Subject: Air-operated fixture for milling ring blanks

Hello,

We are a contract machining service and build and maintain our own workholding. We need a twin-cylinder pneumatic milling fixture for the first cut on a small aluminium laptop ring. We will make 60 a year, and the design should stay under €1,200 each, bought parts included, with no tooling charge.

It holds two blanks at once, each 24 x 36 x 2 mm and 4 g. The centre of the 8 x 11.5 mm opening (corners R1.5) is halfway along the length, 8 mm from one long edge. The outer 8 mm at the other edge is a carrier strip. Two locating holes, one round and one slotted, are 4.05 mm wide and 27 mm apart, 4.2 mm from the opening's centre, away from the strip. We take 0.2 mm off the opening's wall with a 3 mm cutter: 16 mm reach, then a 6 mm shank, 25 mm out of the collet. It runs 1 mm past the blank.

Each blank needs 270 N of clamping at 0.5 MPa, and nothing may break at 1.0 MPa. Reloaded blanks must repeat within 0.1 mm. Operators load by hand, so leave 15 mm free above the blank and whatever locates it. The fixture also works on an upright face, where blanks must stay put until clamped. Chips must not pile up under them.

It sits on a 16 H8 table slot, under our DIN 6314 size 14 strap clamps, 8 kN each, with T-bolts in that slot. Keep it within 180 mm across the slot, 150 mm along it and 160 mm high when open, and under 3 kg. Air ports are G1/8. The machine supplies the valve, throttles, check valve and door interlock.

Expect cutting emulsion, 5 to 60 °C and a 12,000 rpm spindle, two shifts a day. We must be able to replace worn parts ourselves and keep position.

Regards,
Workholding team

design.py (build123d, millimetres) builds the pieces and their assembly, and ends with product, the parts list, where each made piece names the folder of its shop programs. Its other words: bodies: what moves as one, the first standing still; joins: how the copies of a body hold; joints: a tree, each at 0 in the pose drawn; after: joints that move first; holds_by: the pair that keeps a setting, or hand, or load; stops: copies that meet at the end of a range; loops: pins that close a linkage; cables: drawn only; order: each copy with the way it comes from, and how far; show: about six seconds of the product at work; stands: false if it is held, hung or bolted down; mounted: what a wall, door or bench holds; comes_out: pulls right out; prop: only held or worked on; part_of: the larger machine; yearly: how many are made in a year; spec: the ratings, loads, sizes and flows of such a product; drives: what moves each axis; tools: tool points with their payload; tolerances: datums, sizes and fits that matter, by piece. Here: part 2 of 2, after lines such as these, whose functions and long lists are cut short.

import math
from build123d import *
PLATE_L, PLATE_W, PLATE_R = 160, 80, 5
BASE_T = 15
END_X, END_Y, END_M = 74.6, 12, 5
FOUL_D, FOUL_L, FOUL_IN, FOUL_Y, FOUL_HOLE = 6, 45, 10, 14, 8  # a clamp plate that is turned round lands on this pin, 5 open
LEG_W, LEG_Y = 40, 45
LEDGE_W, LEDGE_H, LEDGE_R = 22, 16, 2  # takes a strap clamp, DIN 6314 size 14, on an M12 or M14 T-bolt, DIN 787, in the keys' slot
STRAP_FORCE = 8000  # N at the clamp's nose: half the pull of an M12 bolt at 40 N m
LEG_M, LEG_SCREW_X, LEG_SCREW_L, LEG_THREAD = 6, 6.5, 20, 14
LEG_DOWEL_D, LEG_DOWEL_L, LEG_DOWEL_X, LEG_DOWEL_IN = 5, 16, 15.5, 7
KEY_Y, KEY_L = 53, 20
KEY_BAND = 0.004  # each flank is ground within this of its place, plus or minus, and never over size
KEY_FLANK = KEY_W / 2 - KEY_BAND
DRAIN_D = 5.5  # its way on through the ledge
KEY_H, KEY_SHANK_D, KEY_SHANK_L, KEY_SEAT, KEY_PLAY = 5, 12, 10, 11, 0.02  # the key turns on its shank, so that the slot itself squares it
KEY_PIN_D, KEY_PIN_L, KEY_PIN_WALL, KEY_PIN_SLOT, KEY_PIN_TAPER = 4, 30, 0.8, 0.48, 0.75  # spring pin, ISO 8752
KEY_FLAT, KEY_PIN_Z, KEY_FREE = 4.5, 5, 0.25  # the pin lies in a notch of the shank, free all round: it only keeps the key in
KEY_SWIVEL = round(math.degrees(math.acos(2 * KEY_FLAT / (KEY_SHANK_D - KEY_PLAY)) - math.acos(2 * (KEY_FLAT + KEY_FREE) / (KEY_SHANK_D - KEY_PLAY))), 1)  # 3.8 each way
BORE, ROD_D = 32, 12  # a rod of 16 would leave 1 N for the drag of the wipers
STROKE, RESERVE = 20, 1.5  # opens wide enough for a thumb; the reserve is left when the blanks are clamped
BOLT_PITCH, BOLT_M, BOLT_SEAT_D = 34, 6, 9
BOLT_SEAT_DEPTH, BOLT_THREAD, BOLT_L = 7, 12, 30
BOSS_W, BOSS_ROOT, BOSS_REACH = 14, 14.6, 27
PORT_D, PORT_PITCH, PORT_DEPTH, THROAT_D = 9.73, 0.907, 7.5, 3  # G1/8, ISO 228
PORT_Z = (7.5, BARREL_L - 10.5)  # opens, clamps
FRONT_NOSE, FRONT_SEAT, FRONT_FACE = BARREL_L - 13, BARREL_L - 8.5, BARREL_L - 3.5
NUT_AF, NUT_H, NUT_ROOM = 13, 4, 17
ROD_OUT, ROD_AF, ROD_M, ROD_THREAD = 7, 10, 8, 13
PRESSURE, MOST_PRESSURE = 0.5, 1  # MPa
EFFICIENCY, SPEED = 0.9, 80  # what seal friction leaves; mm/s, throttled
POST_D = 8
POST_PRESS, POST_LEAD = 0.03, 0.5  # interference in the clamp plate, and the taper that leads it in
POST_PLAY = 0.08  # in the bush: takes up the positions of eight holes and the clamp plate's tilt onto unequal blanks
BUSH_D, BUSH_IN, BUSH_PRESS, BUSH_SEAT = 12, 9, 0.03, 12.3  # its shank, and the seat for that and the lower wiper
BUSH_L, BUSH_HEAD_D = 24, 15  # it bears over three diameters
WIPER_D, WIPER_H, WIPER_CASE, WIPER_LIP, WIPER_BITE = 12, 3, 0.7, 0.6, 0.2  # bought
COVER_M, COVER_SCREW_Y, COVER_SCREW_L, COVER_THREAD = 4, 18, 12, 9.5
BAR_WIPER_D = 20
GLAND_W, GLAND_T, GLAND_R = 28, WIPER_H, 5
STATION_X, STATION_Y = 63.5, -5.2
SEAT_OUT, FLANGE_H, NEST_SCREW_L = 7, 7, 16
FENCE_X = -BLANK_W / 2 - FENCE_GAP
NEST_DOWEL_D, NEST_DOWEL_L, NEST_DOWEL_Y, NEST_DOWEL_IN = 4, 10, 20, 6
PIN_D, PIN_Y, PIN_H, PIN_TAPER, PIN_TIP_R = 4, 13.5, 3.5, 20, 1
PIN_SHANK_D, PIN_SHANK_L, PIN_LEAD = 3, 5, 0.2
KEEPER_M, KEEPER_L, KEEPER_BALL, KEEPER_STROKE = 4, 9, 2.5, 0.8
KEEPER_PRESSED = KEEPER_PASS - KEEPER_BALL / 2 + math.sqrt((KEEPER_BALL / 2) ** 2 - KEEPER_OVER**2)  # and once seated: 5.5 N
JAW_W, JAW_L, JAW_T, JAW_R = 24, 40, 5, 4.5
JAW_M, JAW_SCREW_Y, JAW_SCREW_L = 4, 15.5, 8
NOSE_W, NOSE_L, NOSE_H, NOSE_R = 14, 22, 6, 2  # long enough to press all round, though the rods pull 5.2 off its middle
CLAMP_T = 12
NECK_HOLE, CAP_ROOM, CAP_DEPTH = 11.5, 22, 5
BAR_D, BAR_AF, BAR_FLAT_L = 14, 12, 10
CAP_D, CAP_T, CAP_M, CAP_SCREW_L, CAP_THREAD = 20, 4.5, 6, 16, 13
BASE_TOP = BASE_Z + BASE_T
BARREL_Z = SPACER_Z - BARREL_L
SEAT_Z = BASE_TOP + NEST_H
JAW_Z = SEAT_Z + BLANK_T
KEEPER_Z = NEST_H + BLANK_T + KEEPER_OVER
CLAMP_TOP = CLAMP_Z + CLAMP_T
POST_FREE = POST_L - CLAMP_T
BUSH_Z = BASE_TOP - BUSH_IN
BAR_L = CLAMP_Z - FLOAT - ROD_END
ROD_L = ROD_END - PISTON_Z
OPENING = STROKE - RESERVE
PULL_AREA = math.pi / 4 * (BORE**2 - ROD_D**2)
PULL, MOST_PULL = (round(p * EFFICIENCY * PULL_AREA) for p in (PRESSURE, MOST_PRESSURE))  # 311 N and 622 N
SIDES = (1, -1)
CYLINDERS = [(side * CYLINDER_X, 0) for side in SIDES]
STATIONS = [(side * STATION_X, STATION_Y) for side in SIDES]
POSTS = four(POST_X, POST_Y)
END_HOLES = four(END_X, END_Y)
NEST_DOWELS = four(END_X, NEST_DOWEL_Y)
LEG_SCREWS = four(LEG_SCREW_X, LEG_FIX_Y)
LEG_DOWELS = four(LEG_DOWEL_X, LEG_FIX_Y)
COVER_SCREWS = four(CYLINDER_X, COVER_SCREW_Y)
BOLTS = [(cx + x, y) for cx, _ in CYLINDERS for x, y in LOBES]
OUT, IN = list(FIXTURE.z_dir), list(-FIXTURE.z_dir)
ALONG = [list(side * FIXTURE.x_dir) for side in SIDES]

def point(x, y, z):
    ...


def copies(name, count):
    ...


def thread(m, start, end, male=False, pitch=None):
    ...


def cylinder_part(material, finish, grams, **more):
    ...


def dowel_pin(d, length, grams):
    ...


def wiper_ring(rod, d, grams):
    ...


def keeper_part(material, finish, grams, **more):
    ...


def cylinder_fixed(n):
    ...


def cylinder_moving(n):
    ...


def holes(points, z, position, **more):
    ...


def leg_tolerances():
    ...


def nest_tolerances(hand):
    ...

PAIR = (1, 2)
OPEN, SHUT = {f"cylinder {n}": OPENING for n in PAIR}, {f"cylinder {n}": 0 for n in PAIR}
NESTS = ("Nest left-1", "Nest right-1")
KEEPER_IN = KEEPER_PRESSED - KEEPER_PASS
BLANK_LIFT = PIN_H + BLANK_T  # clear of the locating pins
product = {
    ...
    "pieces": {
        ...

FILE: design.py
        "Piston rod": cylinder_part("steel C45", "chrome", 36, threads=[
            thread(ROD_M, (0, 0, ROD_L), (0, 0, ROD_L - ROD_THREAD)), thread(ROD_M, (0, 0, 0), (0, 0, NUT_H), male=True)]),
        "Piston rear half": cylinder_part("aluminium", "aluminium", 8),
        "Piston front half": cylinder_part("aluminium", "aluminium", 6.5),
        "Piston nut": cylinder_part("steel", "zinc steel", 3, threads=[thread(ROD_M, (0, 0, 0), (0, 0, NUT_H))]),
        "Piston seal": cylinder_part("rubber NBR", "black rubber", 0.9),
        "Piston O-ring": cylinder_part("rubber NBR", "black rubber", 0.1),
        "Piston magnet": cylinder_part("bonded ferrite", "dark grey plastic", 3),
        "Wear band": cylinder_part("acetal (POM)", "#e8dcaa plastic", 0.6),
        "Wiper": wiper_ring(POST_D, WIPER_D, 0.5),
        "Bar wiper": wiper_ring(BAR_D, BAR_WIPER_D, 1.4),
        "Key pin": {"bought": f"slotted spring pin ISO 8752 {KEY_PIN_D} x {KEY_PIN_L}, heavy duty, 11.24 kN", "material": "spring steel", "finish": "oiled spring steel", "grams": 1.77},
        "Leg dowel": dowel_pin(LEG_DOWEL_D, LEG_DOWEL_L, 2.5),
        "Nest dowel": dowel_pin(NEST_DOWEL_D, NEST_DOWEL_L, 1),
        "Fouling pin": dowel_pin(FOUL_D, FOUL_L, 10),
        "Locating pin": {"bought": f"bullet-nose locating pin, head {PIN_D} g6, shank {PIN_SHANK_D} m6 x {PIN_SHANK_L}", "material": "hardened steel, 60 HRC",
                         "finish": "ground steel", "grams": 0.5},
        "Keeper body": keeper_part("mild steel", "blackened steel", 0.67, threads=[thread(KEEPER_M, (0, 0, -KEEPER_L), (0, 0, 0), male=True)]),
        "Keeper ball": keeper_part("hardened steel", "hardened steel", 0.064),
        # Every screw, and the stud of each draw bar, takes medium thread lock: M4 2 N m, M5 4 N m, M6 7 N m, M8 10 N m.
        "Leg screw": {"bought": f"ISO4762 M{LEG_M}x{LEG_SCREW_L}"},
        "Cylinder screw": {"bought": f"ISO4762 M{BOLT_M}x{BOLT_L}", "finish": "#f0f0f0 zinc steel"},
        "End screw": {"bought": f"ISO4762 M{END_M}x{NEST_SCREW_L}", "finish": "#8fd0f0 blue zinc steel"},
        "Jaw screw": {"bought": f"ISO4762 M{JAW_M}x{JAW_SCREW_L}"},
        "Cover screw": {"bought": f"ISO7380 M{COVER_M}x{COVER_SCREW_L}"},
        "Cap screw": {"bought": f"ISO10642 M{CAP_M}x{CAP_SCREW_L}"},
        "Ring blank": {"bought": "stamped ring blank, the customer's work", "material": "aluminium", "finish": "#12e111 anodised aluminium", "grams": 4, "prop": True},
    },
    "bodies": {
        "frame": ["Base plate-1"],
        **{f"piston {n}": [*cylinder_moving(n), f"Draw bar-{n}", f"Draw cap-{n}", f"Cap screw-{n}"] for n in PAIR},
        "clamp": ["Clamp plate-1", *copies("Guide post", 4), *copies("Jaw", 2), *copies("Jaw screw", 4)],
        **{f"blank {n}": [f"Ring blank-{n}"] for n in PAIR},
        **{f"keeper {n}": [f"Keeper ball-{n}"] for n in PAIR},
        **{f"key {n}": [f"Table key-{n}"] for n in PAIR},
    },
    "joins": [
        *[[name, "Base plate-1", "press"] for name in copies("Guide bush", 4) + copies("Wiper", 4) + copies("Leg dowel", 4) + copies("Nest dowel", 4) + ["Fouling pin-1"]],
        *[[wiper, bush, "press"] for wiper, bush in zip(copies("Wiper", 8)[4:], copies("Guide bush", 4))],
        *[[f"Bar wiper-{n}", f"Wiper gland-{n}", "press"] for n in PAIR],
        *[[f"Key pin-{n}", f"Leg-{n}", "press"] for n in PAIR],
        *[[name, NESTS[k // 2], "press"] for k, name in enumerate(copies("Locating pin", 4))],
        *[[name, "Clamp plate-1", "press"] for name in copies("Guide post", 4)],
    ],
    "joints": [
        # Only the blanks stop the clamp at 0; over empty nests it runs on until the pistons land, with the jaws 0.5 over the seats.
        # An odd blank is paired with a finished ring. If it is clamped alone, the posts bear its 35 N m with 180 MPa, and still slide.
        *[{"name": f"cylinder {n}", "type": "slide", "on": "frame", "moves": f"piston {n}", "at": point(x, y, BARREL_Z + FRONT_SEAT), "axis": OUT, "range": [-RESERVE, OPENING]}
          for n, (x, y) in zip(PAIR, CYLINDERS)],
        {"name": "clamp", "type": "slide", "on": "frame", "moves": "clamp", "at": point(0, 0, BUSH_Z + BUSH_L / 2), "axis": OUT, "range": [-RESERVE, OPENING]},
        *[{"name": f"blank {n}", "type": "slide", "on": "frame", "moves": f"blank {n}", "at": point(x, y, SEAT_Z), "axis": OUT, "range": [0, BLANK_LIFT],
           "comes_out": True, "after": {**OPEN, f"keeper {n}": KEEPER_IN}} for n, (x, y) in zip(PAIR, STATIONS)],
        *[{"name": f"keeper {n}", "type": "slide", "on": "frame", "moves": f"keeper {n}", "at": point(side * (STATION_X + FENCE_X), STATION_Y, BASE_TOP + KEEPER_Z),
           "axis": way, "range": [KEEPER_PRESSED - KEEPER_STROKE, KEEPER_PRESSED], "holds_by": "load"} for n, side, way in zip(PAIR, SIDES, ALONG)],
        # Each key is captive, and turns by a finger until it drops into the table's slot, which squares it.
        *[{"name": f"key {n}", "type": "hinge", "on": "frame", "moves": f"key {n}", "at": point(0, side * KEY_Y, KEY_PIN_Z), "axis": OUT,
           "range": [-KEY_SWIVEL, KEY_SWIVEL], "holds_by": "hand"} for n, side in zip(PAIR, SIDES)],
    ],
    "loops": [{"between": [f"piston {n}", "clamp"], "type": "ball", "at": point(x, y, CLAMP_TOP - CAP_DEPTH), "axis": OUT} for n, (x, y) in zip(PAIR, CYLINDERS)],
    "stops": [
        *[{"joint": f"cylinder {n}", "at": OPENING, "between": [f"Piston front half-{n}", f"Bumper-{n + 2}"]} for n in PAIR],
        *[{"joint": f"cylinder {n}", "at": -RESERVE, "between": [f"Piston rear half-{n}", f"Bumper-{n}"]} for n in PAIR],
        *[{"joint": f"key {n}", "at": side * KEY_SWIVEL, "between": [f"Table key-{n}", f"Key pin-{n}"]} for n in PAIR for side in SIDES],
    ],
    # One valve works both cylinders and the clamp plate ties them: two drives on one freedom.
    "drives": [{"joint": f"cylinder {n}", "by": [f"Cylinder barrel-{n}", f"Piston rod-{n}"], "rated": PULL, "peak": MOST_PULL, "speed": SPEED} for n in PAIR],
    "tools": [{"on": f"Jaw-{n}", "at": point(x, y + NOSE_L / 2 - 1, JAW_Z), "payload_kg": 0.05} for n, (x, y) in zip(PAIR, STATIONS)],
    # Supply: shop air at 0.5 to 0.6 MPa, 0.3 l a cycle, from the machine's filter-regulator and one detented 5/2 valve.
    # The valve's line A is teed to both rod-end ports and clamps; line B is teed to both rear ports and opens.
    # The machine shifts the valve only with its door shut, for the closing plate has no guard, and a pilot check valve keeps the clamp.
    # Its pressure switch frees the cut from 0.5 MPa. On the bench the fixture is set at 0.1 MPa, where it closes with 124 N.
    # The fixture ends at those four G1/8 ports: it has no tube, sensor, board or electric supply of its own.
    "cables": [],
    "order": [
        {"put": ["Base plate-1"]},
        {"put": copies("Wiper", 4) + copies("Nest dowel", 4) + ["Fouling pin-1"], "from": OUT, "travel": 20},
        {"put": copies("Guide bush", 4), "from": OUT, "travel": 50},
        {"put": copies("Wiper", 8)[4:], "from": OUT, "travel": 25},
        {"put": copies("Leg dowel", 4), "from": IN, "travel": 20},
        *[step for n, way in zip(PAIR, ALONG) for step in (
            {"group": f"leg {n}", "steps": [
                {"put": [f"Leg-{n}"]}, {"put": [f"Table key-{n}"], "from": IN, "travel": 15}, {"put": [f"Key pin-{n}"], "from": way, "travel": 40}]},
            {"put": [f"@leg {n}"], "from": IN, "travel": 20})],
        {"put": copies("Leg screw", 4), "from": OUT, "travel": 60},
        {"put": copies("Spacer", 8), "from": IN, "travel": 80},
        *[step for n in PAIR for step in (
            {"group": f"cylinder {n}", "steps": [{"put": cylinder_fixed(n) + cylinder_moving(n)}, {"put": [f"Draw bar-{n}"], "from": OUT, "travel": 20}]},
            {"put": [f"@cylinder {n}"], "from": IN, "travel": 125})],
        {"put": copies("Cylinder screw", 8), "from": OUT, "travel": 70},
        {"put": ["Chip cover-1"], "from": OUT, "travel": 40},
        *[step for n in PAIR for step in (
            {"group": f"gland {n}", "steps": [{"put": [f"Wiper gland-{n}"]}, {"put": [f"Bar wiper-{n}"], "from": OUT, "travel": 10}]},
            {"put": [f"@gland {n}"], "from": OUT, "travel": 40})],
        {"put": copies("Cover screw", 4), "from": OUT, "travel": 45},
        *[step for n, nest, inward in zip(PAIR, NESTS, ALONG[::-1]) for step in (
            {"group": f"nest {n}", "steps": [
                {"put": [nest]},
                {"put": [f"Locating pin-{k}" for k in (2 * n - 1, 2 * n)], "from": OUT, "travel": 15},
                {"put": [f"Ring blank-{n}"], "from": OUT, "travel": 15},  # the keeper is set against a blank; in use, blanks go in with the clamp open
                {"put": [f"Keeper body-{n}", f"Keeper ball-{n}"], "from": inward, "travel": 12}]},
            {"put": [f"@nest {n}"], "from": OUT, "travel": 40})],
        {"put": copies("End screw", 4), "from": IN, "travel": 100},
        {"group": "clamp", "steps": [
            {"put": ["Clamp plate-1"]},
            {"put": copies("Guide post", 4), "from": OUT, "travel": 70},
            {"put": copies("Jaw", 2), "from": IN, "travel": 65},
            {"put": copies("Jaw screw", 4), "from": OUT, "travel": 20}]},
        {"put": ["@clamp"], "from": OUT, "travel": 70},
        {"put": copies("Draw cap", 2), "from": OUT, "travel": 10},
        {"put": copies("Cap screw", 2), "from": OUT, "travel": 20},
    ],
    "show": [
        {"move": OPEN, "seconds": 1.5},
        {"move": {f"keeper {n}": KEEPER_IN for n in PAIR}, "seconds": 0.1},
        {"move": {f"blank {n}": BLANK_LIFT for n in PAIR}, "seconds": 1.1},
        *[{"move": {f"blank {n}": 0}, "seconds": 0.9} for n in PAIR],
        {"move": {f"keeper {n}": 0 for n in PAIR}, "seconds": 0.1},
        {"move": SHUT, "seconds": 1.5},
    ],
    "stands": False,
    "mounted": copies("Leg", 2),  # each by one strap clamp of the table's own kit, on its ledge
    "part_of": "CNC machining centre",
    "tolerances": {
        "Base plate": {"general": "ISO 2768-mK", "datums": [[0, 0, 0], *[[*NEST_DOWELS[k], BASE_T - NEST_DOWEL_IN / 2] for k in (0, 3)]], "features": [
            *holes(POSTS, BASE_T - BUSH_IN / 2, 0.03, size="H7"),
            *holes(NEST_DOWELS, BASE_T - NEST_DOWEL_IN / 2, 0.03, size="H7"),
            *holes(LEG_DOWELS, LEG_DOWEL_IN / 2, 0.05, size="H7"),
            *holes(END_HOLES, BASE_T - 2, 0.15), *holes(LEG_SCREWS + BOLTS, BASE_T / 3, 0.15), *holes(COVER_SCREWS, BASE_T - 2, 0.15)]},
        "Leg": leg_tolerances(),
        "Clamp plate": {"general": "ISO 2768-mK", "datums": [[0, PLATE_W / 2 - 4, 0], [*POSTS[0], CLAMP_T / 2], [*POSTS[3], CLAMP_T / 2]],
                        "features": [{"at": [x, y, CLAMP_T / 2], "size": "H7", "position": 0.03} for x, y in POSTS]},
        **{nest: nest_tolerances(hand) for nest, hand in zip(("Nest left", "Nest right"), SIDES)},
        "Table key": {"general": "ISO 2768-fH", "features": [
            *[{"at": [side * KEY_FLANK, 0, -KEY_H / 2], "place": KEY_BAND} for side in SIDES],
            {"at": [(KEY_SHANK_D - KEY_PLAY) / 2, 0, KEY_PIN_Z], "size": "js6"}, {"at": [0, KEY_FLAT, KEY_PIN_Z], "place": 0.03}]},
        "Wiper gland": {"general": "ISO 2768-mK", "features": [{"at": [0, 0, GLAND_T / 2], "size": "H8"}]},
        "Draw bar": {"general": "ISO 2768-mK", "features": [{"at": [BAR_D / 2, 0, BAR_L / 2], "size": "h9", "ra": 0.8}]},
        "Guide bush": {"general": "ISO 2768-fH", "features": [{"at": [(BUSH_D + BUSH_PRESS) / 2, 0, BUSH_IN / 2], "size": "js6"}]},
        "Jaw": {"general": "ISO 2768-mK", "features": [{"at": [0, NOSE_L / 2 - 2, 0], "place": 0.02}, {"at": [JAW_W / 2 - 2, 0, NOSE_H + JAW_T], "place": 0.02}]},
        "Guide post": {"general": "ISO 2768-fH", "features": [
            {"at": [(POST_D - POST_PLAY) / 2, 0, POST_FREE / 2], "size": "h6"}, {"at": [(POST_D + POST_PRESS) / 2, 0, POST_FREE + CLAMP_T / 3], "size": "js5"}]},
    },
    "spec": {
        "size": [PLATE_L, None, 2 * LEG_Y + LEG_W],
        "grams": 2100,
        "use": "wet",  # rust-inhibited cutting emulsion
        "celsius": [5, 60],
        "rpm": 12000,  # the spindle that shakes it
        "mates": [[name, "G1/8"] for name in copies("Cylinder barrel", 2)],
        "work": [{"drive": "cylinder 1", "by": "fluid", "out": "clamp", "travel": STROKE, "newtons": 270, "rated": round(PRESSURE * PULL_AREA)}],
        "loads": [
            *[{"in": name, "bar": 10 * MOST_PRESSURE} for name in copies("Cylinder barrel", 2)],
            *[{"on": nest, "newtons": MOST_PULL, "way": IN, "at": point(x, y + NOSE_L / 2 - 1, SEAT_Z)} for nest, (x, y) in zip(NESTS, STATIONS)],
            *[{"on": f"Leg-{n}", "newtons": STRAP_FORCE, "way": IN, "at": point(0, side * (KEY_Y + DRAIN_D), LEDGE_H)} for n, side in zip(PAIR, SIDES)],
        ],
        "flows": [{"of": "air", "bar": 10 * PRESSURE, "in": point(x, BOSS_REACH - 1, BARREL_Z + z), "out": point(x, BORE / 2 - 0.5, BARREL_Z + z), "bore": THROAT_D}
                  for x, _ in CYLINDERS for z in PORT_Z],
    },
}
